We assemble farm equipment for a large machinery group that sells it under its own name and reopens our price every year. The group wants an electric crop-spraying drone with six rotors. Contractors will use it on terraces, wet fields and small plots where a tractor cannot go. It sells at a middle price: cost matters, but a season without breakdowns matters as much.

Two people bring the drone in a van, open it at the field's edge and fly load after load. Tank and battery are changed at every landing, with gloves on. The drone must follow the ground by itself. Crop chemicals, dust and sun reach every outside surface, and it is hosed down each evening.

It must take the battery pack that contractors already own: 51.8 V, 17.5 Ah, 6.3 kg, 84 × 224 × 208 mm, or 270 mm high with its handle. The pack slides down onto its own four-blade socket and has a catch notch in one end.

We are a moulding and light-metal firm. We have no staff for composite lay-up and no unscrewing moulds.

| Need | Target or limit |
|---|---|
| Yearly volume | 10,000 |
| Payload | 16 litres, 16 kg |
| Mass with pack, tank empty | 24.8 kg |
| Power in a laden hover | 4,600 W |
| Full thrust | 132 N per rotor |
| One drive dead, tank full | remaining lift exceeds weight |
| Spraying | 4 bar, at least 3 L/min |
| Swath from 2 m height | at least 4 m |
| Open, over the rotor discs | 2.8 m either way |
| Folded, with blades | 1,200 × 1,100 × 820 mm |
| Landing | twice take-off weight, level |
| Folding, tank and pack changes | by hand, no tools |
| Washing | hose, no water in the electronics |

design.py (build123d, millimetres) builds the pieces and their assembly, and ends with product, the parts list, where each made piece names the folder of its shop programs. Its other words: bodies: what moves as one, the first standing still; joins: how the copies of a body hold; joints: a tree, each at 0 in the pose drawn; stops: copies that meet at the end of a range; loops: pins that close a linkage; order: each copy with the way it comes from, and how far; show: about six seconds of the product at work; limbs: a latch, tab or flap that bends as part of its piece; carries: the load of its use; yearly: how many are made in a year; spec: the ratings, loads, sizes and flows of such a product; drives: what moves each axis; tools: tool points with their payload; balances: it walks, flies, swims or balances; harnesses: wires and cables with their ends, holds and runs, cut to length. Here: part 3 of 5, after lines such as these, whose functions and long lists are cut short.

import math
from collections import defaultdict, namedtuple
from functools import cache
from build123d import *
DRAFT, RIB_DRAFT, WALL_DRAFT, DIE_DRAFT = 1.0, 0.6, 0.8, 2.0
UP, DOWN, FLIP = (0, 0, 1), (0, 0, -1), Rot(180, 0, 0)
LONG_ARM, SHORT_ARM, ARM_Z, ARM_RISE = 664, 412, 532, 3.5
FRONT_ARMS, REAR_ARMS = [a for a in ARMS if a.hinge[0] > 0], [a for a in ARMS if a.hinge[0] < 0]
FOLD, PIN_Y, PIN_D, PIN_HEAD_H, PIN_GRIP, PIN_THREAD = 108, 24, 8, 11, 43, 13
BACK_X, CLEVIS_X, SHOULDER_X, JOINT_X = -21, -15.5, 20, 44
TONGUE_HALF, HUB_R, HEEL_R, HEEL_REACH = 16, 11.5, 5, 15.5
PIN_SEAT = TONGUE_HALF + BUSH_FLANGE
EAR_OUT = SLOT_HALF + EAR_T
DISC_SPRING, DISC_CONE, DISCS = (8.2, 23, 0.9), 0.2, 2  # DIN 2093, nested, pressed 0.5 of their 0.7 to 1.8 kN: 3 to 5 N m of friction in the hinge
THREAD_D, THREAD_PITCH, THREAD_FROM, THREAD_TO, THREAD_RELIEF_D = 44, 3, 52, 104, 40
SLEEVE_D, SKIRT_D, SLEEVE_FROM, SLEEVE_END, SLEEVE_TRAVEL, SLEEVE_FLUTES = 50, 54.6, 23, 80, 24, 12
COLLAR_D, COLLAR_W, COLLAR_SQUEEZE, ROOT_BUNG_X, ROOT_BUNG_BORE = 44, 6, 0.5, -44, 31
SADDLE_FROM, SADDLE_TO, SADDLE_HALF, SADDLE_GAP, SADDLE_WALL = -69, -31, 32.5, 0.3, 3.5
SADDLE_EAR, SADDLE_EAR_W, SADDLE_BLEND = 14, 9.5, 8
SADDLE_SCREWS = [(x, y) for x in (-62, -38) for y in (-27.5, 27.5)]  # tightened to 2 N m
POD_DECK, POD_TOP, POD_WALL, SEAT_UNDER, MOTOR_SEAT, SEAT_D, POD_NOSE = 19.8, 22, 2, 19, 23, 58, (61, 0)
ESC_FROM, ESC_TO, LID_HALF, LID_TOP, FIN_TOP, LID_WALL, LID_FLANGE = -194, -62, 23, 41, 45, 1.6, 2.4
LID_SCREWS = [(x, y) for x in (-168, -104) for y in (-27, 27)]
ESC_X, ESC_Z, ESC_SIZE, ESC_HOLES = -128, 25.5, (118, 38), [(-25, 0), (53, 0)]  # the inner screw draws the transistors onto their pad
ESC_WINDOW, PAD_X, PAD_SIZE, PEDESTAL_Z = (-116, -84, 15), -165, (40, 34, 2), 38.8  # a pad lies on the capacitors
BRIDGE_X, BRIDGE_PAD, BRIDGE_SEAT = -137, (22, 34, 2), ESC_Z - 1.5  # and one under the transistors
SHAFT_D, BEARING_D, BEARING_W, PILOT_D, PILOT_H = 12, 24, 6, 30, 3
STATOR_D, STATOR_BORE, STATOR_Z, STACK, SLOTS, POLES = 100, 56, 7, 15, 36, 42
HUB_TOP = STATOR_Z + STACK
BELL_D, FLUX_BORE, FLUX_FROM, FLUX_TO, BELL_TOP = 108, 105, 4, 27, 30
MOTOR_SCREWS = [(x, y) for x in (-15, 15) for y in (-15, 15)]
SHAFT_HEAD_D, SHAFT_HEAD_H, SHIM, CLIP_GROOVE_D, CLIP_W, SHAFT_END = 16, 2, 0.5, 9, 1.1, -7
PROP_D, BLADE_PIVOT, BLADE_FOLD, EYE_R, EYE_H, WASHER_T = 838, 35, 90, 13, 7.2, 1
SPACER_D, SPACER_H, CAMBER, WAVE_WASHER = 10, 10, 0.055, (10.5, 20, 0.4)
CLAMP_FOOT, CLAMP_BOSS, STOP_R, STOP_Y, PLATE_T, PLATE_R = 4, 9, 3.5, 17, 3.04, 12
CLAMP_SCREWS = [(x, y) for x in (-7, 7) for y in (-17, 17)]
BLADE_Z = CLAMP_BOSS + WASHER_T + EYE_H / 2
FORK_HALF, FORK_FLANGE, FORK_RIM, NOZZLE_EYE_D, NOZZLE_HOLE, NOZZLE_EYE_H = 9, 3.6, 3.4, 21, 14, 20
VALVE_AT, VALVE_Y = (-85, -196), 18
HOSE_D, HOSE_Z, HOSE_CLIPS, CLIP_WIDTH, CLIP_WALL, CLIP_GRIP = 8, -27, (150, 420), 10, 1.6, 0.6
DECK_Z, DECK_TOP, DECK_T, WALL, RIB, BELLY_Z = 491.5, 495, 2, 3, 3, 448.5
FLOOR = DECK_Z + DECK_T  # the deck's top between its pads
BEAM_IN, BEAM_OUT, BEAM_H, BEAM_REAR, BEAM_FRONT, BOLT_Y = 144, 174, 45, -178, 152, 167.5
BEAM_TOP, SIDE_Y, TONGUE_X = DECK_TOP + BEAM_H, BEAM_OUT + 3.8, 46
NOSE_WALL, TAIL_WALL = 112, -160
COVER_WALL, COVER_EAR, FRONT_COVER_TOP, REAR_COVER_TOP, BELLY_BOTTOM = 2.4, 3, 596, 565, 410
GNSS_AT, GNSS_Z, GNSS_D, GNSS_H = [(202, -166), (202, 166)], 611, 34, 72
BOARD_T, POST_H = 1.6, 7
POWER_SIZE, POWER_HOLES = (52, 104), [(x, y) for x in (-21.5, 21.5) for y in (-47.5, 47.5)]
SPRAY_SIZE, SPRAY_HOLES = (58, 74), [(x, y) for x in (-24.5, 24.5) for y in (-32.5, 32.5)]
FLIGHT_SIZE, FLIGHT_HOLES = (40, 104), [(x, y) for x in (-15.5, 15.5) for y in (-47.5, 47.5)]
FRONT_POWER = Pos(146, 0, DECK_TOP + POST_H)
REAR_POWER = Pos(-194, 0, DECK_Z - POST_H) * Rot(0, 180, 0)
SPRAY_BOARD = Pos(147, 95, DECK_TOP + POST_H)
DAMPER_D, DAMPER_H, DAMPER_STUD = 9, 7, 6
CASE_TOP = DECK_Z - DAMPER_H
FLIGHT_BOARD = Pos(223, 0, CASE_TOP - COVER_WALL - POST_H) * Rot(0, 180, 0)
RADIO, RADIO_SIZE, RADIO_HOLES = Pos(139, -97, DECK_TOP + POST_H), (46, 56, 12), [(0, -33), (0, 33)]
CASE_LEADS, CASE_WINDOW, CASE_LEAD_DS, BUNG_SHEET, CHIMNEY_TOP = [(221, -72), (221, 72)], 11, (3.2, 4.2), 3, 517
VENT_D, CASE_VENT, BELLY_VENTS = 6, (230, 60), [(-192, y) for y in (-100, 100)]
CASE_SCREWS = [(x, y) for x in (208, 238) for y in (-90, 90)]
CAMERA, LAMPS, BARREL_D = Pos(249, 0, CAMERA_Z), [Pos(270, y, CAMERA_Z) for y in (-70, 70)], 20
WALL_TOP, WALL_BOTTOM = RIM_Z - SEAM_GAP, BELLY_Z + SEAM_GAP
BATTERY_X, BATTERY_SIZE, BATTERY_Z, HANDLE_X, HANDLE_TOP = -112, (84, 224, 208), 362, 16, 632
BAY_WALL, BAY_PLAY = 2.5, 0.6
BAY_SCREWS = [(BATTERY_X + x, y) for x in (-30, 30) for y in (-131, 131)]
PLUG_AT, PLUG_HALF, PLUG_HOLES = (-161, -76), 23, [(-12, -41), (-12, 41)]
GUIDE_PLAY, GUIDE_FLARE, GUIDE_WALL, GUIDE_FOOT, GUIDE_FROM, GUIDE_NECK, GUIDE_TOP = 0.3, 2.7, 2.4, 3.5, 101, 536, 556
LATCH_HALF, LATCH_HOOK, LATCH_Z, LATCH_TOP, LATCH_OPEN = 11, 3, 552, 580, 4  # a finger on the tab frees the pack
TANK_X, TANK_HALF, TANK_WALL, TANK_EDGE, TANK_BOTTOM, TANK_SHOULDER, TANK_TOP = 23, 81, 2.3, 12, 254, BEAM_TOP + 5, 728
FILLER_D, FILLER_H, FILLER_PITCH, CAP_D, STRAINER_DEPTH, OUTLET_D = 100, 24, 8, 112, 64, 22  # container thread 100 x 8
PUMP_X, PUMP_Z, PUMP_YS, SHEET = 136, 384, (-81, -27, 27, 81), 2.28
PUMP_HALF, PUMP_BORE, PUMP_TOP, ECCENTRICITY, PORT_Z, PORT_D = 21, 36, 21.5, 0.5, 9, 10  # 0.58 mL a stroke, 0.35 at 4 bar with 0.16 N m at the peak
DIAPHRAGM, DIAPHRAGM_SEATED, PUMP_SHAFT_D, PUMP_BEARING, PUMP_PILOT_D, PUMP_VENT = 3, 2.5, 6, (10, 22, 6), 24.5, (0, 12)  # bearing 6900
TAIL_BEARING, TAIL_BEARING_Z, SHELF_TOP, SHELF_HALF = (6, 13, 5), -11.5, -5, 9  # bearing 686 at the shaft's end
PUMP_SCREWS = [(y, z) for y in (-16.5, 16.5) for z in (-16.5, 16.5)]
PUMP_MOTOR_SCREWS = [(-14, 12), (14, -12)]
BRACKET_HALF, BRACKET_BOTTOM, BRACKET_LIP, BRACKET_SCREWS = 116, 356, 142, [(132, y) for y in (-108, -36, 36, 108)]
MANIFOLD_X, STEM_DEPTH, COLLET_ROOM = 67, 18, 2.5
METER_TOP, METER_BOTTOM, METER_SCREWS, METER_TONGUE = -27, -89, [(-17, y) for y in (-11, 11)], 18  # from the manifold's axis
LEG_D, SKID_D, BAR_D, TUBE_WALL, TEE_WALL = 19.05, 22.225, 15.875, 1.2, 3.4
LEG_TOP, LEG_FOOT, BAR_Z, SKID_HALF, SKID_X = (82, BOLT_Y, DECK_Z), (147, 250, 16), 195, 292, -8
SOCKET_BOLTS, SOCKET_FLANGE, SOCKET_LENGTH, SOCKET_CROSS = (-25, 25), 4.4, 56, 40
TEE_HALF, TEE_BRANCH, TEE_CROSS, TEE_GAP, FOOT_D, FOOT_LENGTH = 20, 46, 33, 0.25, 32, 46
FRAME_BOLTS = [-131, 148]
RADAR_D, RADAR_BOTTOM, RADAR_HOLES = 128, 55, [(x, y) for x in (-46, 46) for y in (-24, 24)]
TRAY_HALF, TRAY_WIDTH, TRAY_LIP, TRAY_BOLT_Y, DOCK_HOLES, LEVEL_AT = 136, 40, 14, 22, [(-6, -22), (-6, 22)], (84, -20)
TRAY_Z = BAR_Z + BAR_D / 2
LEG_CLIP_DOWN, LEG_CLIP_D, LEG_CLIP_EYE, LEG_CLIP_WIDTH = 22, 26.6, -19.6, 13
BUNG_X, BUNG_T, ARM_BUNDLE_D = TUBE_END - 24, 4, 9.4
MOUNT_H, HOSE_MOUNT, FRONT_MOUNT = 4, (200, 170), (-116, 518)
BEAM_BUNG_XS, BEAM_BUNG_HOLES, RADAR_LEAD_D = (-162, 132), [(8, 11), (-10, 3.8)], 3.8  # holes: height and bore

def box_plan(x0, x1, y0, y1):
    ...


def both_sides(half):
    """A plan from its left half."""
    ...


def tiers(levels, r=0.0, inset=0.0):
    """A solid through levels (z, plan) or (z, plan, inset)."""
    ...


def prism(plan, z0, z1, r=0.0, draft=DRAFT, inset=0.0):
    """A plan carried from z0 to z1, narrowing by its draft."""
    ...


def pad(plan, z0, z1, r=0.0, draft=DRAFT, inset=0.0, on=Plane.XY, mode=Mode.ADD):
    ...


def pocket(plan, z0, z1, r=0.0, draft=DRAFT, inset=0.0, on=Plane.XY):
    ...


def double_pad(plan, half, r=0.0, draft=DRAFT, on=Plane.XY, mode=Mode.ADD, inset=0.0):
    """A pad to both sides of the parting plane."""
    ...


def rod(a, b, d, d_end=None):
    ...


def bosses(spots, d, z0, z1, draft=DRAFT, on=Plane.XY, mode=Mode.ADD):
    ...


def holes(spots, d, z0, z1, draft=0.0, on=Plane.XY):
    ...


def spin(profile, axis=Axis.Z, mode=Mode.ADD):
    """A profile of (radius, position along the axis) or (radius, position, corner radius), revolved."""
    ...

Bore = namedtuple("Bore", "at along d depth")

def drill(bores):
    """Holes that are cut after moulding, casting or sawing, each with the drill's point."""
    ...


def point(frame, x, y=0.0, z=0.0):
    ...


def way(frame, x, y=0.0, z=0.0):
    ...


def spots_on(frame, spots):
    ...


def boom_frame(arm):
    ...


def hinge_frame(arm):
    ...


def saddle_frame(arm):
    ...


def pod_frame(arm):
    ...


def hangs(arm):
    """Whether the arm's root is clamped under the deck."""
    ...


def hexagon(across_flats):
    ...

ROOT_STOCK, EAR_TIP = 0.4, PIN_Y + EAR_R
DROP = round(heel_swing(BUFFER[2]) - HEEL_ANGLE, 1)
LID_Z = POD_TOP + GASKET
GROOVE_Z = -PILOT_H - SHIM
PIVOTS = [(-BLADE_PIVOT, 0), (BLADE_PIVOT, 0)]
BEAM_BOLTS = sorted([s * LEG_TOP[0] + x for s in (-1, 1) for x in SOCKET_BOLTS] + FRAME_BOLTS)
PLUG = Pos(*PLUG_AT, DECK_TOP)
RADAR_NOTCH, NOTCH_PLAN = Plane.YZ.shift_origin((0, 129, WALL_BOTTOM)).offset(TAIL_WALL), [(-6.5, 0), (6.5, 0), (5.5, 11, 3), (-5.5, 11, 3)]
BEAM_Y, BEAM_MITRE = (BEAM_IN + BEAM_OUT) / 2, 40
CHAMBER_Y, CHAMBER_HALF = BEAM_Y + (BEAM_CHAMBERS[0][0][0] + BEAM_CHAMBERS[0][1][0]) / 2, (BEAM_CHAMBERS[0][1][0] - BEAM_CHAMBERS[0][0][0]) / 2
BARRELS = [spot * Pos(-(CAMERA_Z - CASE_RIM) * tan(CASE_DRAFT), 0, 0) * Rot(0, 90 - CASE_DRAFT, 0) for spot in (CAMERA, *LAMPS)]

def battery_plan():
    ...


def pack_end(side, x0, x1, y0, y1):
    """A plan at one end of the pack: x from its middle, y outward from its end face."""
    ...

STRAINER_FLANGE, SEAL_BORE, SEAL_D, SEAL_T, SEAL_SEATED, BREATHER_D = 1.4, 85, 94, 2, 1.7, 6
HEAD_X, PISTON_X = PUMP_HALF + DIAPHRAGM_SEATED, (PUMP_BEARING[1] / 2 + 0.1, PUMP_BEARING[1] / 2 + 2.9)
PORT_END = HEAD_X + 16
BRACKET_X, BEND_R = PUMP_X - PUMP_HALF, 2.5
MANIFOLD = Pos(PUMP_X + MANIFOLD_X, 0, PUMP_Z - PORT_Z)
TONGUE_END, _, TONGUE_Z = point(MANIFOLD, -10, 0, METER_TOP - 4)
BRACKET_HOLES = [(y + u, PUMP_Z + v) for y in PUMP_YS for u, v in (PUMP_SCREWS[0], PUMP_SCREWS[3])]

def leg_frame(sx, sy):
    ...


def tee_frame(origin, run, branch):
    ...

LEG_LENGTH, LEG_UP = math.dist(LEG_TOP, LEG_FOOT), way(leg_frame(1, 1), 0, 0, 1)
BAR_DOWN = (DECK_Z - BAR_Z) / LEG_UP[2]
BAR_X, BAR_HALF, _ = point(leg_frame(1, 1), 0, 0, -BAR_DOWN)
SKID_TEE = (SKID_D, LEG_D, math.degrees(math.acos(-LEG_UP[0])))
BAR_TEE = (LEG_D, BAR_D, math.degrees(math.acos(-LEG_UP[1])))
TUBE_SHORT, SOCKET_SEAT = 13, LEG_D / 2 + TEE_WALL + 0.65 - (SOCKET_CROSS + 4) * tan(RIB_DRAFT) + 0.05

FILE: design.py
def tee_troughs(run_d, branch_d, angle):
    return [rod((-2 * TEE_HALF, 0, 0), (2 * TEE_HALF, 0, 0), run_d), Rot(0, 0, angle) * rod((0, 0, 0), (2 * TEE_BRANCH, 0, 0), branch_d)]


def tee_sizes(tee, half):
    """The two shells of a tee are mirror images."""
    return (*tee[:2], tee[2] if half == "A" else 180 - tee[2])


@cache
def make_tee_shell(run_d, branch_d, angle):
    turn = Rot(0, 0, angle)
    with BuildPart() as tee:
        for frame, span, d in ((Location(), (-TEE_HALF, TEE_HALF), run_d + 2 * TEE_WALL), (turn, (0, TEE_BRANCH), branch_d + 2 * TEE_WALL - 0.4)):
            add(frame * (rod((span[0], 0, 0), (span[1], 0, 0), d) & prism(box_plan(*span, -d, d), TEE_GAP, d)))
        bosses([(0, 0)], 10, TEE_GAP, run_d / 2 + TEE_WALL + 0.3)
        bosses(spots_on(turn, [(TEE_CROSS, 0)]), 10, TEE_GAP, branch_d / 2 + TEE_WALL + 0.1)
        add(tee_troughs(run_d, branch_d, angle), mode=Mode.SUBTRACT)
        holes([(0, 0), *spots_on(turn, [(TEE_CROSS, 0)])], 4.3, 0, 20)
    return tee.part


def socket_level(hand):
    """The underside of the deck, seen from the leg."""
    return leg_frame(1, hand).inverse() * Pos(LEG_TOP[0], hand * LEG_TOP[1], DECK_Z)


def socket_bores(hand):
    level, r = socket_level(hand), SOCKET_SEAT
    return [Bore((0, 0, -SOCKET_LENGTH), (0, 0, 1), LEG_D, SOCKET_LENGTH + 4), Bore((0, r, -SOCKET_CROSS), (0, -1, 0), 4.3, 2 * r + 1), *(Bore(point(level, x), way(level, 0, 0, -1), 5.5, 6) for x in SOCKET_BOLTS)]


def socket_moulding(hand):
    level = socket_level(hand)
    with BuildPart() as socket:
        bosses([(0, 0)], LEG_D + 2 * TEE_WALL + 1.3, 4, -SOCKET_LENGTH, RIB_DRAFT)
        pad(box_plan(-34, 34, -15, 15), 0, -SOCKET_FLANGE, 9, 15, on=level)
        pocket(box_plan(-50, 50, -50, 50), 0, 20, draft=0, on=level)
        holes([(0, 0)], LEG_D - 0.2, 5, -SOCKET_LENGTH, 0.5)
    return socket.part


@cache
def make_leg_socket(hand=1):
    with BuildPart() as socket:
        add(socket_moulding(hand))
        drill(socket_bores(hand))
    return socket.part


LEG_CLIP_BORE = [Bore((1.5, LEG_CLIP_EYE, 0), (-1, 0, 0), HOSE_D, 4)]


def leg_clip_moulding():
    half = LEG_CLIP_WIDTH / 2
    with BuildPart() as clip:
        for side in (-1, 1):
            bosses([(0, 0)], LEG_CLIP_D - CLIP_GRIP + 2 * CLIP_WALL, 0, side * half)
        double_pad(box_plan(-1.5, 1.5, LEG_CLIP_EYE - HOSE_D / 2 - 2.4, -LEG_CLIP_D / 2), half, 1)
        for side in (-1, 1):
            holes([(0, 0)], LEG_CLIP_D - CLIP_GRIP, 0, side * half, -RIB_DRAFT)
        double_pad([(-11, 5), (11, 5), (13.5, 18), (-13.5, 18)], LEG_CLIP_WIDTH, draft=-DRAFT, mode=Mode.SUBTRACT)
    return clip.part


@cache
def make_leg_clip():
    with BuildPart() as clip:
        add(leg_clip_moulding())
        drill(LEG_CLIP_BORE)
    return clip.part


def cross_bore(at, across, tube_d, d=4.3):
    return Bore(tuple(Vector(at) + Vector(across) * (tube_d / 2)), tuple(-Vector(across)), d, tube_d + 1)


Tube = namedtuple("Tube", "d start end bores")
LEG = Tube(LEG_D, TUBE_SHORT - LEG_LENGTH, -3, [cross_bore((0, 0, -SOCKET_CROSS), (0, 1, 0), LEG_D), cross_bore((0, 0, -BAR_DOWN), (1, 0, 0), LEG_D, 4.6), cross_bore((0, 0, TEE_CROSS - LEG_LENGTH), (0, 1, 0), LEG_D)])
SKID = Tube(SKID_D, SKID_X - SKID_HALF + 5, SKID_X + SKID_HALF - 5, [cross_bore((0, 0, s * LEG_FOOT[0]), (1, 0, 0), SKID_D) for s in (-1, 1)])
BAR_LEAN = math.atan2(-LEG_UP[0], LEG_UP[2])
BAR = Tube(BAR_D, TUBE_SHORT - 1 - BAR_HALF, BAR_HALF - TUBE_SHORT + 1, [cross_bore((0, 0, s * (BAR_HALF - TEE_CROSS)), (math.cos(BAR_LEAN), math.sin(BAR_LEAN), 0), BAR_D) for s in (-1, 1)]
           + [cross_bore((0, 0, s * TRAY_BOLT_Y), (0, 1, 0), BAR_D) for s in (-1, 1)])


def make_tube(tube):
    with BuildPart() as length:
        spin(box_plan(tube.d / 2 - TUBE_WALL, tube.d / 2, tube.start, tube.end))
        drill(tube.bores)
    return length.part


make_leg, make_skid, make_cross_bar = (cache(lambda tube=tube: make_tube(tube)) for tube in (LEG, SKID, BAR))


@cache
def make_foot():
    with BuildPart() as foot:
        spin([(0, 5), (FOOT_D / 2, 5, 4), (FOOT_D / 2, 5 - FOOT_LENGTH, 1.5), (SKID_D / 2 + 0.6, 5 - FOOT_LENGTH), (SKID_D / 2 - 0.4, 7 - FOOT_LENGTH), (SKID_D / 2 - 0.4, 0), (0, 0)])
    return foot.part


TRAY_HOLES = [*((x, y, 4.5) for x in (-BAR_X, BAR_X) for y in (-TRAY_BOLT_Y, TRAY_BOLT_Y)), *((x, y, 4.5) for x, y in RADAR_HOLES), *((TANK_X + x, y, 4.5) for x, y in DOCK_HOLES), (*LEVEL_AT, 12.3), (-86, 0, 40)]


@cache
def make_radar_tray():
    inner = TRAY_WIDTH - SHEET
    with BuildPart() as tray:
        pad(both_sides([(0, TRAY_WIDTH, BEND_R + SHEET), (TRAY_LIP, TRAY_WIDTH), (TRAY_LIP, inner), (SHEET, inner, BEND_R)]), -TRAY_HALF, TRAY_HALF, draft=0, on=Plane((0, 0, 0), (0, 0, 1), (-1, 0, 0)))
        for x, y, d in TRAY_HOLES:
            holes([(x, y)], d, 0, SHEET)
    return tray.part


# Standard parts
SOCKET_HEADS = {3: (5.5, 3, 2.5), 4: (7, 4, 3), 5: (8.5, 5, 4), 6: (10, 6, 5)}
BUTTON_HEADS = {4: (7.6, 2.2, 2.5), 5: (9.5, 2.75, 3)}
PAN_HEADS = {2.9: (5.5, 2.4), 3.5: (6.6, 2.9)}
PITCHES = {3: 0.5, 4: 0.7, 5: 0.8, 6: 1, 10: 1}
LOCKNUTS = {4: (7, 3.2, 5), 5: (8, 4.7, 6.2), 6: (10, 5.2, 7), 8: (13, 6.8, 9.2)}


@cache
def make_cap_screw(d, length):
    head, high, key = SOCKET_HEADS[d]
    with BuildPart() as screw:
        spin([(0, -length), (d / 2 - 0.4, -length), (d / 2, 0.4 - length), (d / 2, 0), (head / 2, 0), (head / 2, 0.9 * high), (0.45 * head, high), (0, high)])
        pocket(hexagon(key), high, 0.45 * high, draft=0)
    return screw.part


@cache
def make_button_screw(d, length):
    head, high, key = BUTTON_HEADS[d]
    with BuildPart() as screw:
        spin([(0, -length), (d / 2 - 0.4, -length), (d / 2, 0.4 - length), (d / 2, 0), (head / 2, 0), (head / 2, 0.15 * high), (0.43 * head, 0.5 * high), (0.25 * head, high), (0, high)])
        pocket(hexagon(key), high, 0.4 * high, draft=0)
    return screw.part


@cache
def make_tapping_screw(d, length):
    head, high = PAN_HEADS[d]
    with BuildPart() as screw:
        spin([(0, -length), (0.1 * d, -length), (d / 2, 0.8 * d - length), (d / 2, 0), (head / 2, 0), (head / 2, 0.55 * high), (0.33 * head, high), (0, high)])
        for size in ((0.5 * head, 0.7), (0.7, 0.5 * head)):
            with Locations((0, 0, high)):
                Box(*size, high, mode=Mode.SUBTRACT)
    return screw.part


@cache
def make_locknut(d):
    flats, body, high = LOCKNUTS[d]
    with BuildPart() as nut:
        pad(hexagon(flats), 0, body, draft=0)
        add(rod((0, 0, body), (0, 0, high), 0.94 * flats, 0.8 * flats))
        holes([(0, 0)], d, 0, high)
    return nut.part


@cache
def make_panel_nut(d, flats, high):
    with BuildPart() as nut:
        pad(hexagon(flats), 0, high, draft=0)
        holes([(0, 0)], d, 0, high)
    return nut.part


@cache
def make_ring(bore, outside, z0, z1):
    with BuildPart() as ring:
        spin(box_plan(bore / 2, outside / 2, z0, z1))
    return ring.part


@cache
def make_o_ring(bore, cord):
    with BuildPart() as ring:
        Torus((bore + cord) / 2, cord / 2)
    return ring.part


@cache
def make_wave_washer():
    """Bowed 1.8 high when free; in its gap it presses with 60 N, and drags the blade with 0.2 N m."""
    bore, outside, thick = WAVE_WASHER
    r, rise = outside / 2, SPACER_H - EYE_H - 2 * WASHER_T - thick
    with BuildPart() as washer:
        with BuildSketch(Plane.XZ):
            with BuildLine():
                arcs = [ThreePointArc((-r, z), (0, z + rise), (r, z)) for z in (0, thick)]
                for end in (0, 1):
                    Line(arcs[0] @ end, arcs[1] @ end)
            make_face()
        extrude(amount=r, both=True)
        spin(box_plan(bore / 2, r - 0.05, -1, 2), mode=Mode.INTERSECT)
    return washer.part


@cache
def make_e_clip():
    with BuildPart() as clip:
        spin(box_plan(CLIP_GROOVE_D / 2, 9.25, 0, CLIP_W))
        pocket([(0, -3.8), (10, -4.8), (10, 4.8), (0, 3.8)], 0, CLIP_W, draft=0)
    return clip.part


@cache
def make_led():
    with BuildPart() as led:
        spin([(0, 0), (2.9, 0), (2.9, 1), (2.5, 1), (2.5, 8.6, 2.4), (0, 8.6)])
        pad(box_plan(-1.5, 1.5, -0.25, 0.25), 0, -4, draft=0)
    return led.part


@cache
def make_tie_mount():
    """The bundle lies along Y."""
    with BuildPart() as mount:
        pad(box_plan(-6, 6, -6, 6), 0, 1.2, 1.5, 0)
        pad(box_plan(-2.5, 2.5, -4.5, 4.5), 1.2, MOUNT_H, draft=0)
        pocket(box_plan(-3, 3, -2.5, 2.5), 1.2, MOUNT_H - 1.1, draft=0)
    return mount.part


# Bought units
@cache
def make_thermal_pad(size):
    with BuildPart() as sheet:
        Box(*size, align=(Align.CENTER, Align.CENTER, Align.MAX))
    return sheet.part


@cache
def make_nozzle_body():
    """Origin on top of the fork's eye; the inlet looks along +X."""
    with BuildPart() as body:
        spin([(0, 21), (8, 21, 3), (8.5, 3), (10.5, 3), (10.5, 0), (NOZZLE_HOLE / 2 - 0.05, 0), (NOZZLE_HOLE / 2 - 0.05, -NOZZLE_EYE_H), (6, -NOZZLE_EYE_H), (6, -NOZZLE_EYE_H - 9), (2.5, -NOZZLE_EYE_H - 9), (2.5, 15), (0, 15)])
        add(rod((4, 0, 12), NOZZLE_INLET, 12))
        add(rod((0, 0, 10.6), NOZZLE_INLET, 5), mode=Mode.SUBTRACT)
    return body.part


NOZZLE_INLET = (18, 0, 17)


@cache
def make_nozzle_tip():
    with BuildPart() as tip:
        spin([(6, 0), (11, 0), (11, -9), (7, -12), (4.5, -17, 1), (0.5, -17), (0.5, -13), (2.5, -9.5), (6, -9.5)])
        pad(box_plan(-3, 3, 9, 20), -1, -9, 2, 0)
        pad(box_plan(-3, 3, -20, -9), -1, -9, 2, 0)
        pocket(box_plan(-0.6, 0.6, -6, 6), -15, -18, draft=0)
    return tip.part


@cache
def make_tip_strainer():
    """Lies between holder and tip; its mesh is left out"""
    with BuildPart() as strainer:
        spin([(1.7, 0), (5, 0), (5, 0.5), (2.3, 0.5), (2.3, 15), (1.7, 15)])
    return strainer.part


VALVE_PORTS, VALVE_STUD_END = [(19, VALVE_Y, -8), (-21, VALVE_Y, 7), (12, VALVE_Y, 28)], FORK_HALF + 8


@cache
def make_bleed_valve():
    """Origin in the fork's eye; its stud lies along Y."""
    with BuildPart() as valve:
        add([rod((0, -VALVE_STUD_END, 0), (0, FORK_HALF, 0), 6), rod((0, FORK_HALF, 0), (0, VALVE_Y + 9, 0), 17), rod((0, VALVE_Y + 9, 0), (0, VALVE_Y + 16, 0), 12)])
        add([rod((0, VALVE_Y, 0), port, 11.5) for port in VALVE_PORTS])
        add([rod((0, VALVE_Y, 0), port, 5) for port in VALVE_PORTS], mode=Mode.SUBTRACT)
    return valve.part


@cache
def make_aerial():
    with BuildPart() as aerial:
        spin([(0, 10), (3, 10), (3, 0), (6.5, 0), (6.5, -14), (5, -18), (4, -92, 3), (0, -92)])
    return aerial.part


@cache
def make_gnss_antenna():
    with BuildPart() as antenna:
        spin([(0, -10), (6, -10), (6, 0), (GNSS_D / 2, 0), (GNSS_D / 2, 14), (GNSS_D / 2 - 1.5, 16), (GNSS_D / 2 - 5, GNSS_H, 5), (0, GNSS_H)])
    return antenna.part


@cache
def make_barrel(bezel_d, bezel_h):
    """A camera or a lamp for a hole in a wall, with its window."""
    with BuildPart() as barrel:
        spin([(0, -16), (BARREL_D / 2, -16), (BARREL_D / 2, 0), (bezel_d / 2, 0), (bezel_d / 2 - 1, bezel_h), (bezel_d / 2 - 4, bezel_h), (bezel_d / 2 - 5, bezel_h - 1.5), (0, bezel_h - 0.5)])
    return barrel.part


RADIO_PORT, RADIO_JACKS, JACK_H = (RADIO_SIZE[0] / 2, 18, 7), [(-17, y) for y in (-21, -7, 7, 21)], 1.2  # JST GH 5 and four U.FL


@cache
def make_radio():
    length, width, high = RADIO_SIZE
    with BuildPart() as radio:
        pad(box_plan(-length / 2, length / 2, -width / 2, width / 2), 0, high, 3, 0)
        pad(box_plan(-6, 6, -width / 2 - 10, width / 2 + 10), 0, 2, 3, 0)
        holes(RADIO_HOLES, 3.2, 0, 2)
        pocket(box_plan(RADIO_PORT[1] - 3.9, RADIO_PORT[1] + 3.9, RADIO_PORT[2] - 2.2, RADIO_PORT[2] + 2.2), RADIO_PORT[0], RADIO_PORT[0] - 3.2, draft=0, on=Plane.YZ)
        bosses(RADIO_JACKS, 2, high, high + JACK_H, 0)
    return radio.part


PLUG_TOP, BLADE_YS, BLADE_T = 22, (-15, -5, 5, 15), 1.5
CONTACT_ROOM, CONTACT_T, CONTACT_ROWS = 2.8, 0.4, [(1, 1.1), (4, 0), (6, 0), (15.5, 1)]  # a contact leaf: height and gap to the blade
PLUG_BACK, STUD_X, STUD_YS, STUD_H, LUG_T = WALL_TOP - DECK_TOP, -12, (-21, -7, 7, 21), 10, 1.2


@cache
def make_battery_socket():
    """Its back is bedded in sealant and fills the wall's gap up to the gasket; four M5 studs take the supply's lugs."""
    with BuildPart() as socket:
        pad(box_plan(-16, 19, -PLUG_HALF, PLUG_HALF), 0, PLUG_TOP, 2, 0)
        chamfer(socket.faces().sort_by(Axis.Z)[-1].edges(), 1.5)
        pad(box_plan(-16, 1, -PLUG_HALF, PLUG_HALF), 0, PLUG_BACK, 1, 0)
        pad(box_plan(-19, -5, -28, 28), 0, PLUG_BACK, 2, 0)
        pad(box_plan(-17, -7, -45, 45), 0, 3, 3, 0)
        for y in BLADE_YS:
            add(tiers([(z, box_plan(9, 17, y - BLADE_T / 2, y + BLADE_T / 2), edge) for z, edge in ((PLUG_TOP, 0), (PLUG_TOP + 12.5, 0), (PLUG_TOP + 14, 0.5))]))
        bosses([(STUD_X, y) for y in STUD_YS], 5, PLUG_BACK, PLUG_BACK + STUD_H, 0)
        holes(PLUG_HOLES, 4.2, 0, 3)
    return socket.part


@cache
def make_battery():
    top, x = BATTERY_Z + BATTERY_SIZE[2], BATTERY_X + HANDLE_X
    with BuildPart() as battery:
        pad(battery_plan(), BATTERY_Z, top, 8, 0)
        chamfer([edge for face in battery.faces().filter_by(Axis.Z) for edge in face.edges()], 5)
        pad([(-74, top - 1), (74, top - 1), (58, HANDLE_TOP, 16), (-58, HANDLE_TOP, 16)], x - 9, x + 9, draft=0, on=Plane.YZ)
        pocket([(-58, top), (58, top), (47, HANDLE_TOP - 16, 9), (-47, HANDLE_TOP - 16, 9)], x - 9, x + 9, draft=0, on=Plane.YZ)
        for y in range(-80, 81, 20):
            pocket(box_plan(BATTERY_X - 32, BATTERY_X - 6, y - 4, y + 4), top - 2, top, 3, 0)
        for x in (-24, -8, 8, 24):
            for s in (-1, 1):
                pocket(box_plan(BATTERY_X + x - 3, BATTERY_X + x + 3, s * (BATTERY_SIZE[1] / 2 - 2), s * 130), BATTERY_Z + 14, top - 22, draft=0)
        pocket(pack_end(-1, -LATCH_HALF - 1, LATCH_HALF + 1, -LATCH_HOOK - 1, 1), LATCH_Z - 0.3, LATCH_Z + 11, draft=0)
        groove, foot = box_plan(0, 20, -PLUG_HALF - 1, PLUG_HALF + 1), BATTERY_Z - DECK_TOP
        add(PLUG * tiers([(foot, groove, -4), (foot + 12, groove), (PLUG_TOP + 0.5, groove)]), mode=Mode.SUBTRACT)
        for y in BLADE_YS:  # two contact leaves grip each blade, and give more than the guides' play
            add(PLUG * prism(box_plan(8.2, 17.8, y - CONTACT_ROOM, y + CONTACT_ROOM), PLUG_TOP, PLUG_TOP + 15, draft=0), mode=Mode.SUBTRACT)
            for s in (-1, 1):
                add(PLUG * tiers([(PLUG_TOP + z, box_plan(10, 16, y + s * (BLADE_T / 2 + gap), y + s * (BLADE_T / 2 + gap + CONTACT_T))) for z, gap in CONTACT_ROWS]))
    return battery.part


DOCK_Z = TRAY_Z + SHEET
DOCK_H, DOCK_PORT = TANK_BOTTOM - 15 - DOCK_Z, (30, 0, 16)

@cache
def make_outlet_valve():
    """The cage in the tank carries a stainless screen of 0.15 mm; its mesh is left out"""
    with BuildPart() as valve:
        spin([(5, -30), (7, -30), (8, -29), (8, -10), (16, -10), (16, -3), (19, -3), (19, 0), (OUTLET_D / 2, 0), (OUTLET_D / 2, 6), (10, 8), (9, 26), (0, 26), (0, 24), (7, 24), (7, 0), (5, -4)])
        for plane in (Plane.XZ, Plane.YZ):
            pocket(box_plan(-3.5, 3.5, 3, 22), -12, 12, 1.5, 0, on=plane)
    return valve.part


@cache
def make_breather():
    """Lets air into the tank and no liquid out. Origin under the cap's crown."""
    r = BREATHER_D / 2 + 0.15
    with BuildPart() as breather:
        spin([(1, -7), (2.2, -7), (r + 0.5, -0.5), (r + 0.5, 0), (r, 0), (r, 2.6), (r + 1.5, 2.6), (r + 1.2, 3.6), (1.5, 3.6)])
    return breather.part


@cache
def make_vent():
    """A membrane that passes air and no water. Origin on the wall's outside, Z inward."""
    r = VENT_D / 2 + 0.03
    with BuildPart() as vent:
        spin([(1.5, -3), (5, -3, 1), (5, 0), (r, 0), (r, COVER_WALL), (r + 0.4, COVER_WALL), (r - 0.6, COVER_WALL + 2.5), (1.5, COVER_WALL + 2.5)])
    return vent.part


@cache
def make_damper():
    """Origin under the deck: a stud above, a tapped hole below."""
    r = DAMPER_D / 2
    with BuildPart() as damper:
        spin([(0, DAMPER_STUD), (1.5, DAMPER_STUD), (1.5, 0), (r, 0), (r, -1), (r - 1, -DAMPER_H / 2), (r, 1 - DAMPER_H), (r, -DAMPER_H), (1.5, -DAMPER_H), (1.5, 4.5 - DAMPER_H), (0, 4.5 - DAMPER_H)])
    return damper.part


@cache
def make_tank_dock():
    with BuildPart() as dock:
        pad(box_plan(-17, 17, -29, 29), 0, 8, 8, 0)
        add([rod((0, 0, 8), (0, 0, DOCK_H), 30), rod((0, 0, DOCK_PORT[2]), DOCK_PORT, 17)])
        add([rod((0, 0, 11), (0, 0, DOCK_H), 16.1), rod((0, 0, DOCK_H - 5), (0, 0, DOCK_H), 16.1, 24), rod((0, 0, DOCK_PORT[2]), DOCK_PORT, 8)], mode=Mode.SUBTRACT)
        holes(DOCK_HOLES, 4, 0, 8)
    return dock.part


LEVEL_GAP = 1.5  # under the tank's lowest line
LEVEL_H = TANK_BOTTOM - LEVEL_GAP - DOCK_Z


@cache
def make_level_detector():
    with BuildPart() as detector:
        spin([(0, -14), (6, -14), (6, 0), (9, 0), (9, LEVEL_H, 2), (0, LEVEL_H)])
    return detector.part


RADAR_TOP = TRAY_Z - 5
RADAR_PLUG = (0, 52, RADAR_TOP + 6)


@cache
def make_radar():
    r = RADAR_D / 2
    with BuildPart() as radar:
        spin([(0, RADAR_TOP), (r + 1.5, RADAR_TOP, 3), (r + 1.5, RADAR_TOP - 22), (r, RADAR_TOP - 22), (r - 3, RADAR_BOTTOM, 22), (0, RADAR_BOTTOM), (0, RADAR_BOTTOM + 2), (r - 5, RADAR_BOTTOM + 2, 20), (r - 2, RADAR_TOP - 20),
              (20, RADAR_TOP - 20), (20, RADAR_TOP - 34), (4.03, RADAR_TOP - 34), (4.03, RADAR_TOP - 12), (0, RADAR_TOP - 12)])
        bosses(RADAR_HOLES, 10, RADAR_TOP, TRAY_Z, 0)
        bosses([RADAR_PLUG[:2]], 10, RADAR_TOP, RADAR_PLUG[2], 0)
        holes(RADAR_HOLES, 4, TRAY_Z, TRAY_Z - 12)
        holes([(0, 0)], 3, RADAR_BOTTOM, RADAR_BOTTOM + 2)
    return radar.part


@cache
def make_radar_antenna():
    with BuildPart() as antenna:
        spin([(0, RADAR_TOP - 12.2), (4, RADAR_TOP - 12.2), (4, RADAR_TOP - 34.1), (26, RADAR_TOP - 34.1), (26, RADAR_TOP - 40), (0, RADAR_TOP - 40)])
        pad(box_plan(-5, 5, -46, 46), RADAR_TOP - 40, RADAR_BOTTOM + 16, 2, 0)
    return antenna.part


PUMP_MOTOR_TOP = PUMP_TOP + 44


@cache
def make_pump_motor():
    pilot, bore = PUMP_PILOT_D / 2 - 0.1, PUMP_SHAFT_D / 2 + 0.03
    with BuildPart() as motor:
        pad(box_plan(-19, 19, -17, 17), PUMP_TOP, PUMP_TOP + 2, 5, 0)
        spin([(0, PUMP_MOTOR_TOP), (15, PUMP_MOTOR_TOP, 2), (15, PUMP_TOP + 1), (pilot, PUMP_TOP + 1), (pilot, PUMP_TOP - 2), (0, PUMP_TOP - 2)])
        spin([(0, PUMP_TOP - 3), (bore, PUMP_TOP - 3), (bore, PUMP_TOP + 6), (7.5, PUMP_TOP + 6), (7.5, PUMP_TOP + 32), (0, PUMP_TOP + 32)], mode=Mode.SUBTRACT)
        holes(PUMP_MOTOR_SCREWS, 3.2, PUMP_TOP, PUMP_TOP + 2)
    return motor.part


@cache
def make_pump_rotor():
    r = PUMP_SHAFT_D / 2
    with BuildPart() as rotor:
        spin([(0, TAIL_BEARING_Z - 0.5), (r - 0.3, TAIL_BEARING_Z - 0.5), (r, TAIL_BEARING_Z - 0.2), (r, PUMP_TOP + 6.1), (7, PUMP_TOP + 6.1), (7, PUMP_TOP + 31.8), (0, PUMP_TOP + 31.8)])
    return rotor.part


VALVE_THREAD = 10


def check_valve():
    spin([(2.5, PORT_END - VALVE_THREAD), (PORT_D / 2, PORT_END - VALVE_THREAD), (PORT_D / 2, PORT_END), (2.5, PORT_END)], Axis.X)
    pad(hexagon(13), PORT_END, PORT_END + 2, draft=0, on=Plane.YZ)
    holes([(0, 0)], 5, PORT_END, PORT_END + 2, on=Plane.YZ)


OUTLET_PORT = (PORT_END + 6.5, 0, 16)


@cache
def make_inlet_valve():
    with BuildPart() as valve:
        check_valve()
        spin(box_plan(2.5, 4.02, PORT_END + 2, PORT_END + 2 + COLLET_ROOM + STEM_DEPTH), Axis.X)  # for an 8 mm push-in fitting
    return valve.part


@cache
def make_delivery_valve():
    x = OUTLET_PORT[0]
    with BuildPart() as valve:
        check_valve()
        add([rod((PORT_END + 2, 0, 0), (x + 6, 0, 0), 12), rod((x, 0, 0), OUTLET_PORT, 11)])
        add([rod((PORT_END, 0, 0), (x + 3, 0, 0), 5), rod((x, 0, 0), OUTLET_PORT, 4.8)], mode=Mode.SUBTRACT)
    return valve.part


@cache
def make_manifold():
    """Origin on its axis, in front of the pumps' inlets."""
    end, mouth, inlet = PUMP_YS[-1] + 10, PORT_END + 2 + COLLET_ROOM - MANIFOLD_X, METER_TOP + COLLET_ROOM
    with BuildPart() as manifold:
        add([rod((0, -end, 0), (0, end, 0), 16), rod((0, 0, 0), (0, 0, inlet), 15), *(rod((0, y, 0), (mouth, y, 0), 13) for y in PUMP_YS)])
        add([rod((0, 2 - end, 0), (0, end - 2, 0), 10), rod((0, 0, 0), (0, 0, inlet), 9.8), *(rod((0, y, 0), (mouth, y, 0), 8) for y in PUMP_YS)], mode=Mode.SUBTRACT)
    return manifold.part


@cache
def make_flow_meter():
    stem = METER_TOP + COLLET_ROOM + STEM_DEPTH + 2  # for a 10 mm push-in fitting
    with BuildPart() as meter:
        pad(box_plan(-24, 11, -19, 19), METER_TOP - 4, METER_BOTTOM + 14, 4, 0)
        spin([(0, stem), (4.92, stem), (4.92, METER_TOP), (9, METER_TOP), (9, METER_BOTTOM), (0, METER_BOTTOM)])
        holes([(0, 0)], 7, stem, METER_BOTTOM)
        holes(METER_SCREWS, 4, METER_TOP - 4, METER_TOP - 12)
    return meter.part


# Where each copy stands, what it moves with, and the order in which it goes in
places, bodies = defaultdict(list), {"frame": []}
joins, joints, stops, loops, drives, order = [], [], [], [], [], []


def put(piece, place, body="frame"):
    places[piece].append(place)
    bodies.setdefault(body, []).append(name := f"{piece}-{len(places[piece])}")
    return name


def step(steps, copies, toward=None, travel=0, **more):
    steps.append({"put": copies, **({"from": toward, "travel": travel} if toward else {}), **more})


def fit(steps, piece, place, toward=None, travel=0, body="frame", **more):
    """One copy that comes from toward, a direction in its own frame."""
    step(steps, [name := put(piece, place, body)], toward and way(place, *toward), travel, **more)
    return name


def fit_all(steps, piece, frame, spots, z, travel, body="frame", turn=Rot(0, 0, 0)):
    """Screws, nuts or inserts that go in side by side along their own axis."""
    names = [put(piece, frame * Pos(x, y, z) * turn, body) for x, y in spots]
    step(steps, names, way(frame * turn, *UP), travel)
    return names


def fit_group(steps, name, inner, toward=None, travel=0, **more):
    steps.append({"group": name, "steps": inner})
    step(steps, [f"@{name}"], toward, travel, **more)


def bolt_through(steps, frame, spots, z_head, z_nut, d, length):
    fit_all(steps, f"Bolt M{d}x{length}", frame, spots, z_head, length + 3)
    fit_all(steps, f"Locknut M{d}", frame, spots, z_nut, 12, turn=FLIP)


def hinge(name, on, frame, **more):
    joints.append({"name": name, "type": "hinge", "on": on, "moves": name, "at": point(frame, 0), "axis": way(frame, *UP), **more})


WORLD = Location()


def on_leg(sx, sy, z):
    return leg_frame(sx, sy) * Pos(0, 0, (z - DECK_Z) / LEG_UP[2])


def leg_clip_frame(sx, sy):
    return leg_frame(sx, sy) * Pos(0, 0, -LEG_CLIP_DOWN) * Rot(0, 0, 180 if sy > 0 else 0)


def side_frame(sy):
    steps, fronts = [], (1, -1)
    tees = [tee_frame((sx * LEG_FOOT[0], sy * LEG_FOOT[1], LEG_FOOT[2]), (-sx, 0, 0), way(leg_frame(sx, sy), *UP)) for sx in fronts]
    skid = Location(Plane((0, sy * LEG_FOOT[1], LEG_FOOT[2]), way(tees[0], *UP), (1, 0, 0)))
    skid_tube = fit(steps, "Skid", skid)
    for sx, tee in zip(fronts, tees):
        leg = leg_frame(sx, sy)
        foot = fit(steps, "Foot", skid * (Pos(0, 0, SKID.end) if sx > 0 else Pos(0, 0, SKID.start) * FLIP), UP, 50)
        joins.append([foot, skid_tube, "press"])
        fit(steps, "Skid tee A", tee, UP, 20)
        fit(steps, "Leg", leg, UP, 45)
        fit(steps, "Skid tee B", tee * Rot(0, 180, 0), UP, 20)
        bar_tee = tee_frame(point(leg, 0, 0, -BAR_DOWN), way(leg, *UP), (0, -sy, 0))
        fit(steps, "Bar tee A", bar_tee, UP, 20)
        fit(steps, "Bar tee B", bar_tee * Rot(0, 180, 0), UP, 20)
        socket = leg_frame(1, sx * sy) if sx > 0 else Rot(0, 0, 180) * leg_frame(1, sx * sy)
        fit(steps, "Leg socket " + "AB"[sx * sy < 0], socket, UP, 60)
        for frame, spot, half, length in ((tee, (0, 0), SKID_D / 2 + TEE_WALL + 0.3, 35), (tee * Rot(0, 0, SKID_TEE[2]), (TEE_CROSS, 0), LEG_D / 2 + TEE_WALL + 0.1, 35), (bar_tee, (0, 0), LEG_D / 2 + TEE_WALL + 0.3, 35),
                                          (leg * Pos(0, 0, -SOCKET_CROSS) * Rot(-90 * sy, 0, 0), (0, 0), SOCKET_SEAT, 35)):
            bolt_through(steps, frame, [spot], half, -half, 4, length)
    return steps


def landing_gear():
    fit_group(order, "right gear", side_frame(-1))
    for sx in (1, -1):
        fit(order, "Cross bar", Location(Plane((sx * BAR_X, 0, BAR_Z), (sx, 0, 0), (0, -sx, 0))), (0, 0, -sx), 40)
    fit_group(order, "left gear", side_frame(1), (0, 1, 0), 45)
    for tee in places["Bar tee A"]:
        half = BAR_D / 2 + TEE_WALL + 0.1
        bolt_through(order, tee * Rot(0, 0, BAR_TEE[2]), [(TEE_CROSS, 0)], half, -half, 4, 30)
    steps = []
    tray = fit(steps, "Radar tray", Pos(0, 0, TRAY_Z))
    fit(steps, "Tank dock", DOCK, UP, 10)
    fit_all(steps, "Screw M4x8", DOCK, DOCK_HOLES, -SHEET, 12, turn=FLIP)
    fit(steps, "Level detector", Pos(*LEVEL_AT, DOCK_Z), UP, 20)
    fit_all(steps, "Nut M12", WORLD, [LEVEL_AT], TRAY_Z, 16, turn=FLIP)
    radar = [put("Radar", WORLD), put("Radar antenna", WORLD, "radar")]
    step(steps, radar, DOWN, 20)
    fit_all(steps, "Screw M4x10", WORLD, RADAR_HOLES, DOCK_Z, 14)
    fit_group(order, "tray", steps, UP, 20, path=[[0, 0, 170]])
    bolt_through(order, WORLD, [(x, y) for x in (-BAR_X, BAR_X) for y in (-TRAY_BOLT_Y, TRAY_BOLT_Y)], DOCK_Z, BAR_Z - BAR_D / 2, 4, 25)
    hinge("radar", "frame", Pos(0, 0, RADAR_TOP - 24))
    drives.append({"joint": "radar", "by": radar, "rated": 0.03, "peak": 0.08, "speed": 5400})


def pump(k, y):
    steps, frame, shaft, slide = [], Pos(PUMP_X, y, PUMP_Z), f"pump {k}", f"plunger {k}"
    face = frame * Plane.YZ.location
    case = fit(steps, "Pump case", frame)
    fit(steps, "Plunger", frame, (1, 0, 0), 40, slide)
    crank = []
    motor = [put("Pump motor", frame), put("Pump rotor", frame, shaft)]
    step(crank, motor)
    eccentric = fit(crank, "Eccentric", frame * Pos(0, ECCENTRICITY, 0), DOWN, 22, shaft)
    bearing = fit(crank, "Pump bearing", frame * Pos(0, ECCENTRICITY, -PUMP_BEARING[2] / 2), DOWN, 17, shaft)
    fit_group(steps, f"pump motor {k}", crank, UP, 38)
    fit_all(steps, "Tapping screw 2.9x9.5", frame, PUMP_MOTOR_SCREWS, PUMP_TOP + 2, 12)
    rings = [put("Tail bearing outer ring", frame * Pos(0, 0, TAIL_BEARING_Z)), put("Tail bearing inner ring", frame * Pos(0, 0, TAIL_BEARING_Z), shaft)]
    step(steps, rings, DOWN, 18)
    fit(steps, "Diaphragm", face * Pos(0, 0, PUMP_HALF), UP, 8)
    fit(steps, "Diaphragm washer", face * Pos(0, 0, HEAD_X), UP, 8, slide)
    fit_all(steps, "Tapping screw 2.9x9.5", face, [(0, 0)], HEAD_X + 0.8, 12, slide)
    fit(steps, "Pump head", frame, (1, 0, 0), 10)
    fit_all(steps, "Tapping screw 3.5x16", face, PUMP_SCREWS, HEAD_X + 4, 20)
    for name, z in (("Delivery valve", PORT_Z), ("Inlet valve", -PORT_Z)):
        fit(steps, name, frame * Pos(0, 0, z), (1, 0, 0), 14)
    joins.extend([[eccentric, motor[1], "press"], [bearing, eccentric, "glue"], [rings[0], case, "press"], [rings[1], motor[1], "press"]])  # on the shaft's knurl; with bearing retainer
    hinge(shaft, "frame", frame * Pos(0, 0, PUMP_TOP))
    joints.append({"name": slide, "type": "slide", "on": "frame", "moves": slide, "at": point(frame, PISTON_X[1]), "axis": (1, 0, 0), "range": [-ECCENTRICITY, ECCENTRICITY]})
    loops.append({"between": [slide, shaft], "type": "slot", "at": point(frame, 0, ECCENTRICITY), "axis": UP, "along": (0, 1, 0)})
    drives.append({"joint": shaft, "by": motor, "rated": 0.12, "peak": 0.3, "speed": 18000})
    return steps


def board(steps, piece, frame, screw_holes, screw="Screw M3x6", bench=None):
    """bench: the name of a board that gets its heavy leads before it goes in."""
    if bench:
        fit(aside := [], piece, frame)
        fit_group(steps, bench, aside, way(frame, *UP), 50)
    else:
        fit(steps, piece, frame, UP, 50)
    fit_all(steps, screw, frame, screw_holes, BOARD_T, 12)


def wall_pad(x, foot, toward, z, draft):
    """On a drafted wall that faces the tank: these two pads hold it fore and aft."""
    return Pos(x, 0, foot) * Rot(0, draft, 0) * Location(Plane((0, 0, z - foot), (0, 1, 0), (toward, 0, 0)))


def nose_module():
    steps, rack, case = [], [], []
    frame = fit(steps, "Front frame", WORLD)
    for side in (-1, 1):
        joins.append([fit(steps, "Tie mount", Pos(HOSE_MOUNT[0], side * HOSE_MOUNT[1], DECK_Z) * FLIP, UP, 8), frame, "glue"])
    joins.append([fit(steps, "Tank pad", wall_pad(NOSE_WALL, DECK_Z + 1, -1, 512, WALL_DRAFT), UP, 10), frame, "glue"])
    board(steps, "Power board", FRONT_POWER, POWER_HOLES, bench="front board")
    board(steps, "Spray board", SPRAY_BOARD, SPRAY_HOLES)
    fit(steps, "Radio", RADIO, UP, 20)
    fit_all(steps, "Screw M3x6", RADIO, RADIO_HOLES, 2, 12)
    fit(rack, "Pump bracket", WORLD)
    for k, y in enumerate(PUMP_YS, 1):
        fit_group(rack, f"pump {k}", pump(k, y), (1, 0, 0), 20)
    fit_all(rack, "Tapping screw 3.5x13", Plane.YZ.location, BRACKET_HOLES, BRACKET_X - SHEET, 16, turn=FLIP)
    manifold = fit(rack, "Manifold", MANIFOLD, (1, 0, 0), 22)
    joins.extend([manifold, f"Inlet valve-{k}", "press"] for k in range(1, 5))  # push-in collets with O-rings, here and at the meter
    joins.append([fit(rack, "Flow meter", MANIFOLD, DOWN, 26), manifold, "press"])
    fit_all(rack, "Screw M4x8", WORLD, spots_on(MANIFOLD, METER_SCREWS), TONGUE_Z + SHEET, 12)
    fit_group(steps, "pump rack", rack, DOWN, 20)
    fit_all(steps, "Screw M4x8", WORLD, BRACKET_SCREWS, DECK_Z - SHEET, 12, turn=FLIP)
    joins.append([fit(steps, "Lead bung", Pos(0, 0, DECK_TOP - BUNG_SHEET), UP, 40), frame, "press"])
    housing = fit(case, "Avionics case", WORLD)
    for name, (x, y) in zip(("Radio bung", "Flight bung"), CASE_LEADS):
        joins.append([fit(case, name, Pos(x, y, CASE_TOP - BUNG_SHEET), DOWN, 8), housing, "press"])
        joins.append([fit(steps, name, Pos(x, y, CHIMNEY_TOP - BUNG_SHEET), UP, 16), frame, "press"])
    board(case, "Flight board", FLIGHT_BOARD, FLIGHT_HOLES, "Tapping screw 2.9x9.5")
    for name, spot in zip(("Camera", "Lamp", "Lamp"), BARRELS):
        fit(case, name, spot, UP, 20)
        fit_all(case, "Nut M20", spot, [(0, 0)], -COVER_WALL, 15, turn=FLIP)
    step(steps, [put("Damper", Pos(x, y, DECK_Z)) for x, y in CASE_SCREWS], DOWN, 10)
    fit_group(steps, "avionics", case, DOWN, 20)
    fit_all(steps, "Screw M3x6", WORLD, CASE_SCREWS, CASE_TOP - COVER_WALL, 72, turn=FLIP)
    joins.append([fit(steps, "Tie mount", FRONT_TIE, UP, 8), frame, "glue"])
    return steps


def tail_module():
    steps = []
    frame = fit(steps, "Rear frame", WORLD)
    board(steps, "Power board", REAR_POWER, POWER_HOLES, bench="rear board")
    joins.append([fit(steps, "Notch bung", RADAR_NOTCH.offset(-WALL).location, (0, -1, 0), 14), frame, "glue"])
    fit(steps, "Battery socket", PLUG, UP, 50)
    fit_all(steps, "Screw M4x10", PLUG, PLUG_HOLES, 3, 14)
    bay = fit(steps, "Battery bay", WORLD, DOWN, 50)
    for name in ("Battery guide", "Battery latch"):
        fit(steps, name, WORLD, UP, 50)
    bolt_through(steps, WORLD, BAY_SCREWS, FLOOR + GUIDE_FOOT, DECK_Z - 3.5, 4, 16)
    joins.append([fit(steps, "Tank pad", wall_pad(BATTERY_X + BATTERY_SIZE[0] / 2 + BAY_PLAY + BAY_WALL, BATTERY_Z - BAY_WALL, 1, 470, RIB_DRAFT), UP, 10), bay, "glue"])
    return steps


def centre_frame():
    fit_group(order, "nose", nose_module(), UP, 220)
    fit_group(order, "tail", tail_module(), UP, 150)
    for side, turn in ((1, WORLD), (-1, FLIP)):
        steps = []
        beam = fit(steps, "Beam", Pos(0, side * BEAM_Y, DECK_TOP + BEAM_H / 2) * turn)
        for x in BEAM_BUNG_XS:
            joins.append([fit(steps, "Beam bung", Pos(x, side * CHAMBER_Y, DECK_TOP + BEAM_H / 2) * Plane.YZ.location, (0, 0, math.copysign(1, x)), 40), beam, "press"])
        fit_group(order, "left beam" if side > 0 else "right beam", steps, UP, 45)  # bedded in sealant where it passes the walls
        bolt_through(order, WORLD, [(x, side * BOLT_Y) for x in BEAM_BOLTS if x not in FRAME_BOLTS], BEAM_TOP, DECK_Z - SOCKET_FLANGE, 5, 60)
        bolt_through(order, WORLD, [(x, side * BOLT_Y) for x in FRAME_BOLTS], BEAM_TOP, DECK_Z, 5, 55)
        joins.append([fit(order, "Tank pad", Pos(TANK_X - 6, side * BEAM_Y, BEAM_TOP), UP, 10), beam, "glue"])
    fit_all(order, "Locknut M5", PLUG, [(STUD_X, y) for y in STUD_YS], PLUG_BACK + LUG_T, 14)
    for sy in (-1, 1):
        for sx in (1, -1):
            joins.append([fit(order, "Leg clip", leg_clip_frame(sx, sy), (0, -1, 0), 26), f"Leg socket {'AB'[sx * sy < 0]}-{1 + (sy > 0)}", "snap"])


def motor(arm, seat):
    steps, bell_steps, body, rotor = [], [], f"{arm.name} fold", f"{arm.name} rotor"
    spun = seat * Rot(0, 0, arm.blade_angle - arm.yaw)
    base = fit(steps, "Motor base", seat, body=body)
    inner_rings = []
    for z, toward in ((-PILOT_H, DOWN), (HUB_TOP - BEARING_W, UP)):
        rings = [put("Bearing outer ring", seat * Pos(0, 0, z), body), put("Bearing inner ring", seat * Pos(0, 0, z), rotor)]
        step(steps, rings, way(seat, *toward), 10)
        joins.append([rings[0], base, "press"])
        inner_rings.append(rings[1])
    stator = fit(steps, "Stator", seat, UP, 24, body)
    bell = fit(bell_steps, "Bell", spun, body=rotor)
    shaft = fit(bell_steps, "Motor shaft", spun, UP, 42, rotor)
    magnets = fit(bell_steps, "Magnet ring", spun, DOWN, 8, rotor)
    fit_group(steps, f"{arm.name} bell", bell_steps, way(seat, *UP), 36)
    fit(steps, "Shim", spun * Pos(0, 0, GROOVE_Z), DOWN, 8, rotor)  # chosen from 0.3 to 0.7 to take up the end float
    clip = fit(steps, "E clip", spun * Pos(0, 0, GROOVE_Z - CLIP_W), (-1, 0, 0), 18, rotor)
    joins.extend([[stator, base, "glue"], [shaft, bell, "press"], [magnets, bell, "glue"], [clip, shaft, "snap"], *([ring, shaft, "press"] for ring in inner_rings)])
    hinge(rotor, body, seat * Pos(0, 0, STATOR_Z))
    drives.append({"joint": rotor, "by": [stator, magnets], "rated": 2.9, "peak": 6, "speed": 19200})  # rated: in a laden hover
    return steps


def propeller(arm):
    steps, rotor = [], f"{arm.name} rotor"
    hub = pod_frame(arm) * Pos(0, 0, MOTOR_SEAT + BELL_TOP) * Rot(0, 0, arm.blade_angle - arm.yaw)
    clamp = fit(steps, "Blade clamp", hub, body=rotor)
    for letter, angle in (("A", 0), ("B", 180)):
        name, pivot = f"{arm.name} blade {letter}", hub * Rot(0, 0, angle) * Pos(BLADE_PIVOT, 0, BLADE_Z)
        fit(steps, "Pivot spacer", pivot * Pos(0, 0, -EYE_H / 2 - WASHER_T), UP, 14, rotor)
        washer = fit(steps, "Friction washer", pivot * Pos(0, 0, -EYE_H / 2 - WASHER_T), UP, 14, rotor)
        blade = fit(steps, "Blade anticlockwise" if arm.hand > 0 else "Blade clockwise", pivot, UP, 14, name)
        fit(steps, "Friction washer", pivot * Pos(0, 0, EYE_H / 2), UP, 6, rotor)
        fit(steps, "Wave washer", pivot * Pos(0, 0, EYE_H / 2 + WASHER_T), UP, 6, rotor)
        hinge(name, rotor, pivot, range=[-BLADE_FOLD, BLADE_FOLD], holds_by=[washer, blade])
        stops.extend({"joint": name, "at": end, "between": [blade, clamp]} for end in (-BLADE_FOLD, BLADE_FOLD))
    plate_z = CLAMP_BOSS + SPACER_H
    fit(steps, "Top plate", hub * Pos(0, 0, plate_z), UP, 6, rotor)
    fit_all(steps, "Screw M6x20", hub, PIVOTS, plate_z + PLATE_T, 24, rotor)
    fit_group(order, f"{arm.name} propeller", steps, way(hub, *UP), 20)
    fit_all(order, "Screw M4x10", hub, CLAMP_SCREWS, CLAMP_FOOT, 22, rotor)


def fold(arm):
    return FOLD if arm.hinge[1] else DROP


def stowed(arm):
    """Sleeve run back, clamp across the tube, blades laid along it; those of the low arms lean outward, clear of the hoses above them."""
    lean = math.copysign(25, arm.hinge[1]) if hangs(arm) else 0
    return {f"{arm.name} sleeve": SLEEVE_TRAVEL / THREAD_PITCH * 360, f"{arm.name} rotor": (90 - lean - arm.blade_angle + arm.yaw) % 360, f"{arm.name} blade A": BLADE_FOLD - 2, f"{arm.name} blade B": 2 - BLADE_FOLD}


def rotor_arm(arm):
    frame, boom, pod, seat = hinge_frame(arm), boom_frame(arm), pod_frame(arm), saddle_frame(arm)
    body, collar, steps, head, lid = f"{arm.name} fold", f"{arm.name} sleeve", [], [], []
    knuckle = fit(steps, "Knuckle", frame, body=body)
    pivot = frame * Pos(0, PIN_Y, 0) * (FLIP if way(frame, *UP)[2] < -0.5 else WORLD)
    for turn in (WORLD, FLIP):
        joins.append([fit(steps, "Hinge bush", pivot * turn * Pos(0, 0, TONGUE_HALF), UP, 16, body), knuckle, "press"])
    brake = fit(steps, "Sleeve brake", frame * Plane.YZ.offset(THREAD_FROM - 2.5).location, body=body, in_place="opened")
    sleeve = fit(steps, "Sleeve", frame, (1, 0, 0), 96, collar)
    joins.append([ring := fit(steps, "Sleeve stop", frame * Plane.YZ.offset(THREAD_TO).location, UP, 10, body), knuckle, "press"])
    tube = fit(steps, "Long tube" if arm.length == LONG_ARM else "Short tube", boom, (1, 0, 0), 64, body)
    joins.append([fit(steps, "Cable bung", pod * Plane.YZ.offset(BUNG_X).location, UP, 28, body), tube, "press"])
    clevis = []
    root = rest = fit(clevis, "Arm root", frame)
    joins.extend([name, root, "press"] for name in (fit(clevis, "Ear bush", pivot * FLIP * Pos(0, 0, EAR_OUT), UP, 10), fit(clevis, "Root collar", frame * Plane.YZ.offset(BACK_X - COLLAR_W).location, DOWN, 54),
                                                    fit(clevis, "Root bung", frame * Plane.YZ.offset(ROOT_BUNG_X).location, UP, 92)))
    if not arm.hinge[1]:
        joins.append([rest := fit(clevis, "Fold buffer", frame * Plane.YZ.offset(CLEVIS_X).location * Pos(EAR_TIP + 1, 0, 0), UP, 64), root, "glue"])
    fit_group(steps, f"{arm.name} root", clevis, way(frame, -1), 66)
    pin = fit(steps, "Hinge pin", pivot * Pos(0, 0, PIN_SEAT), UP, 64)
    for n in range(DISCS):
        fit(steps, "Disc spring", pivot * FLIP * Pos(0, 0, EAR_OUT + n * DISC_SPRING[2]), UP, 16)
    fit_all(steps, "Locknut M8", pivot, [(0, 0)], -EAR_OUT - DISCS * DISC_SPRING[2] - DISC_CONE, 16, turn=FLIP)
    joins.append([fit(steps, "Pivot cap", pivot * Pos(0, 0, EAR_OUT), UP, 8), pin, "press"])
    fit_group(order, f"{arm.name} boom", steps, way(seat, *UP), 40)
    fit(order, "Saddle", seat, UP, 30)
    fit_all(order, "Screw M5x25", seat, SADDLE_SCREWS, SADDLE_GAP + SADDLE_EAR, 27)

    mount = fit(head, "Motor mount", pod, body=body)
    fit_group(head, f"{arm.name} motor", motor(arm, pod * Pos(0, 0, MOTOR_SEAT)), way(pod, *UP), 16)
    fit_all(head, "Screw M4x10", pod, MOTOR_SCREWS, SEAT_UNDER, 22, body, FLIP)
    joins.append([fit(head, "Window seal", pod * Pos(0, 0, POD_TOP), UP, 10, body), mount, "glue"])
    joins.append([fit(head, "Bridge pad", pod * Pos(BRIDGE_X, 0, BRIDGE_SEAT + BRIDGE_PAD[2]), UP, 10, body), mount, "glue"])
    fit(head, "Speed controller", pod * Pos(ESC_X, 0, ESC_Z), UP, 10, body)
    fit_all(head, "Screw M3x6", pod * Pos(ESC_X, 0, 0), ESC_HOLES, ESC_Z + BOARD_T, 10, body)
    joins.append([fit(head, "Controller gasket", pod * Pos(0, 0, POD_TOP), UP, 14, body), mount, "glue"])
    cover = fit(lid, "Controller lid", pod, body=body)
    joins.append([fit(lid, "Thermal pad", pod * Pos(PAD_X, 0, PEDESTAL_Z), DOWN, 14, body), cover, "glue"])
    fit_group(head, f"{arm.name} lid", lid, way(pod, *UP), 24)
    fit_all(head, "Screw M3x10", pod, LID_SCREWS, LID_Z + LID_FLANGE, 26, body)
    fit_group(order, f"{arm.name} head", head, way(pod, *UP), 30)

    joins.extend([[tube, knuckle, "glue"], [tube, mount, "clamp"]])  # a jig clocks the tube by its peg hole while the epoxy cures
    joints.append({"name": collar, "type": "screw", "on": body, "moves": collar, "at": point(frame, THREAD_FROM), "axis": way(frame, 1), "pitch": THREAD_PITCH, "range": [0, stowed(arm)[collar]], "holds_by": [brake, sleeve]})
    stops.extend({"joint": collar, "at": end, "between": [sleeve, other]} for end, other in ((0, root), (stowed(arm)[collar], ring)))
    first = {}
    for other in REAR_ARMS if arm in FRONT_ARMS else ():
        if other.hinge[1] * arm.hinge[1] > 0:
            first = {**stowed(other), f"{other.name} fold": FOLD}
    hinge(body, "frame", frame * Pos(0, PIN_Y, 0), range=[0, fold(arm)], after={**first, **stowed(arm)}, holds_by=[sleeve, root])
    stops.extend({"joint": body, "at": end, "between": [knuckle, other]} for end, other in ((0, root), (fold(arm), rest)))
    return tube
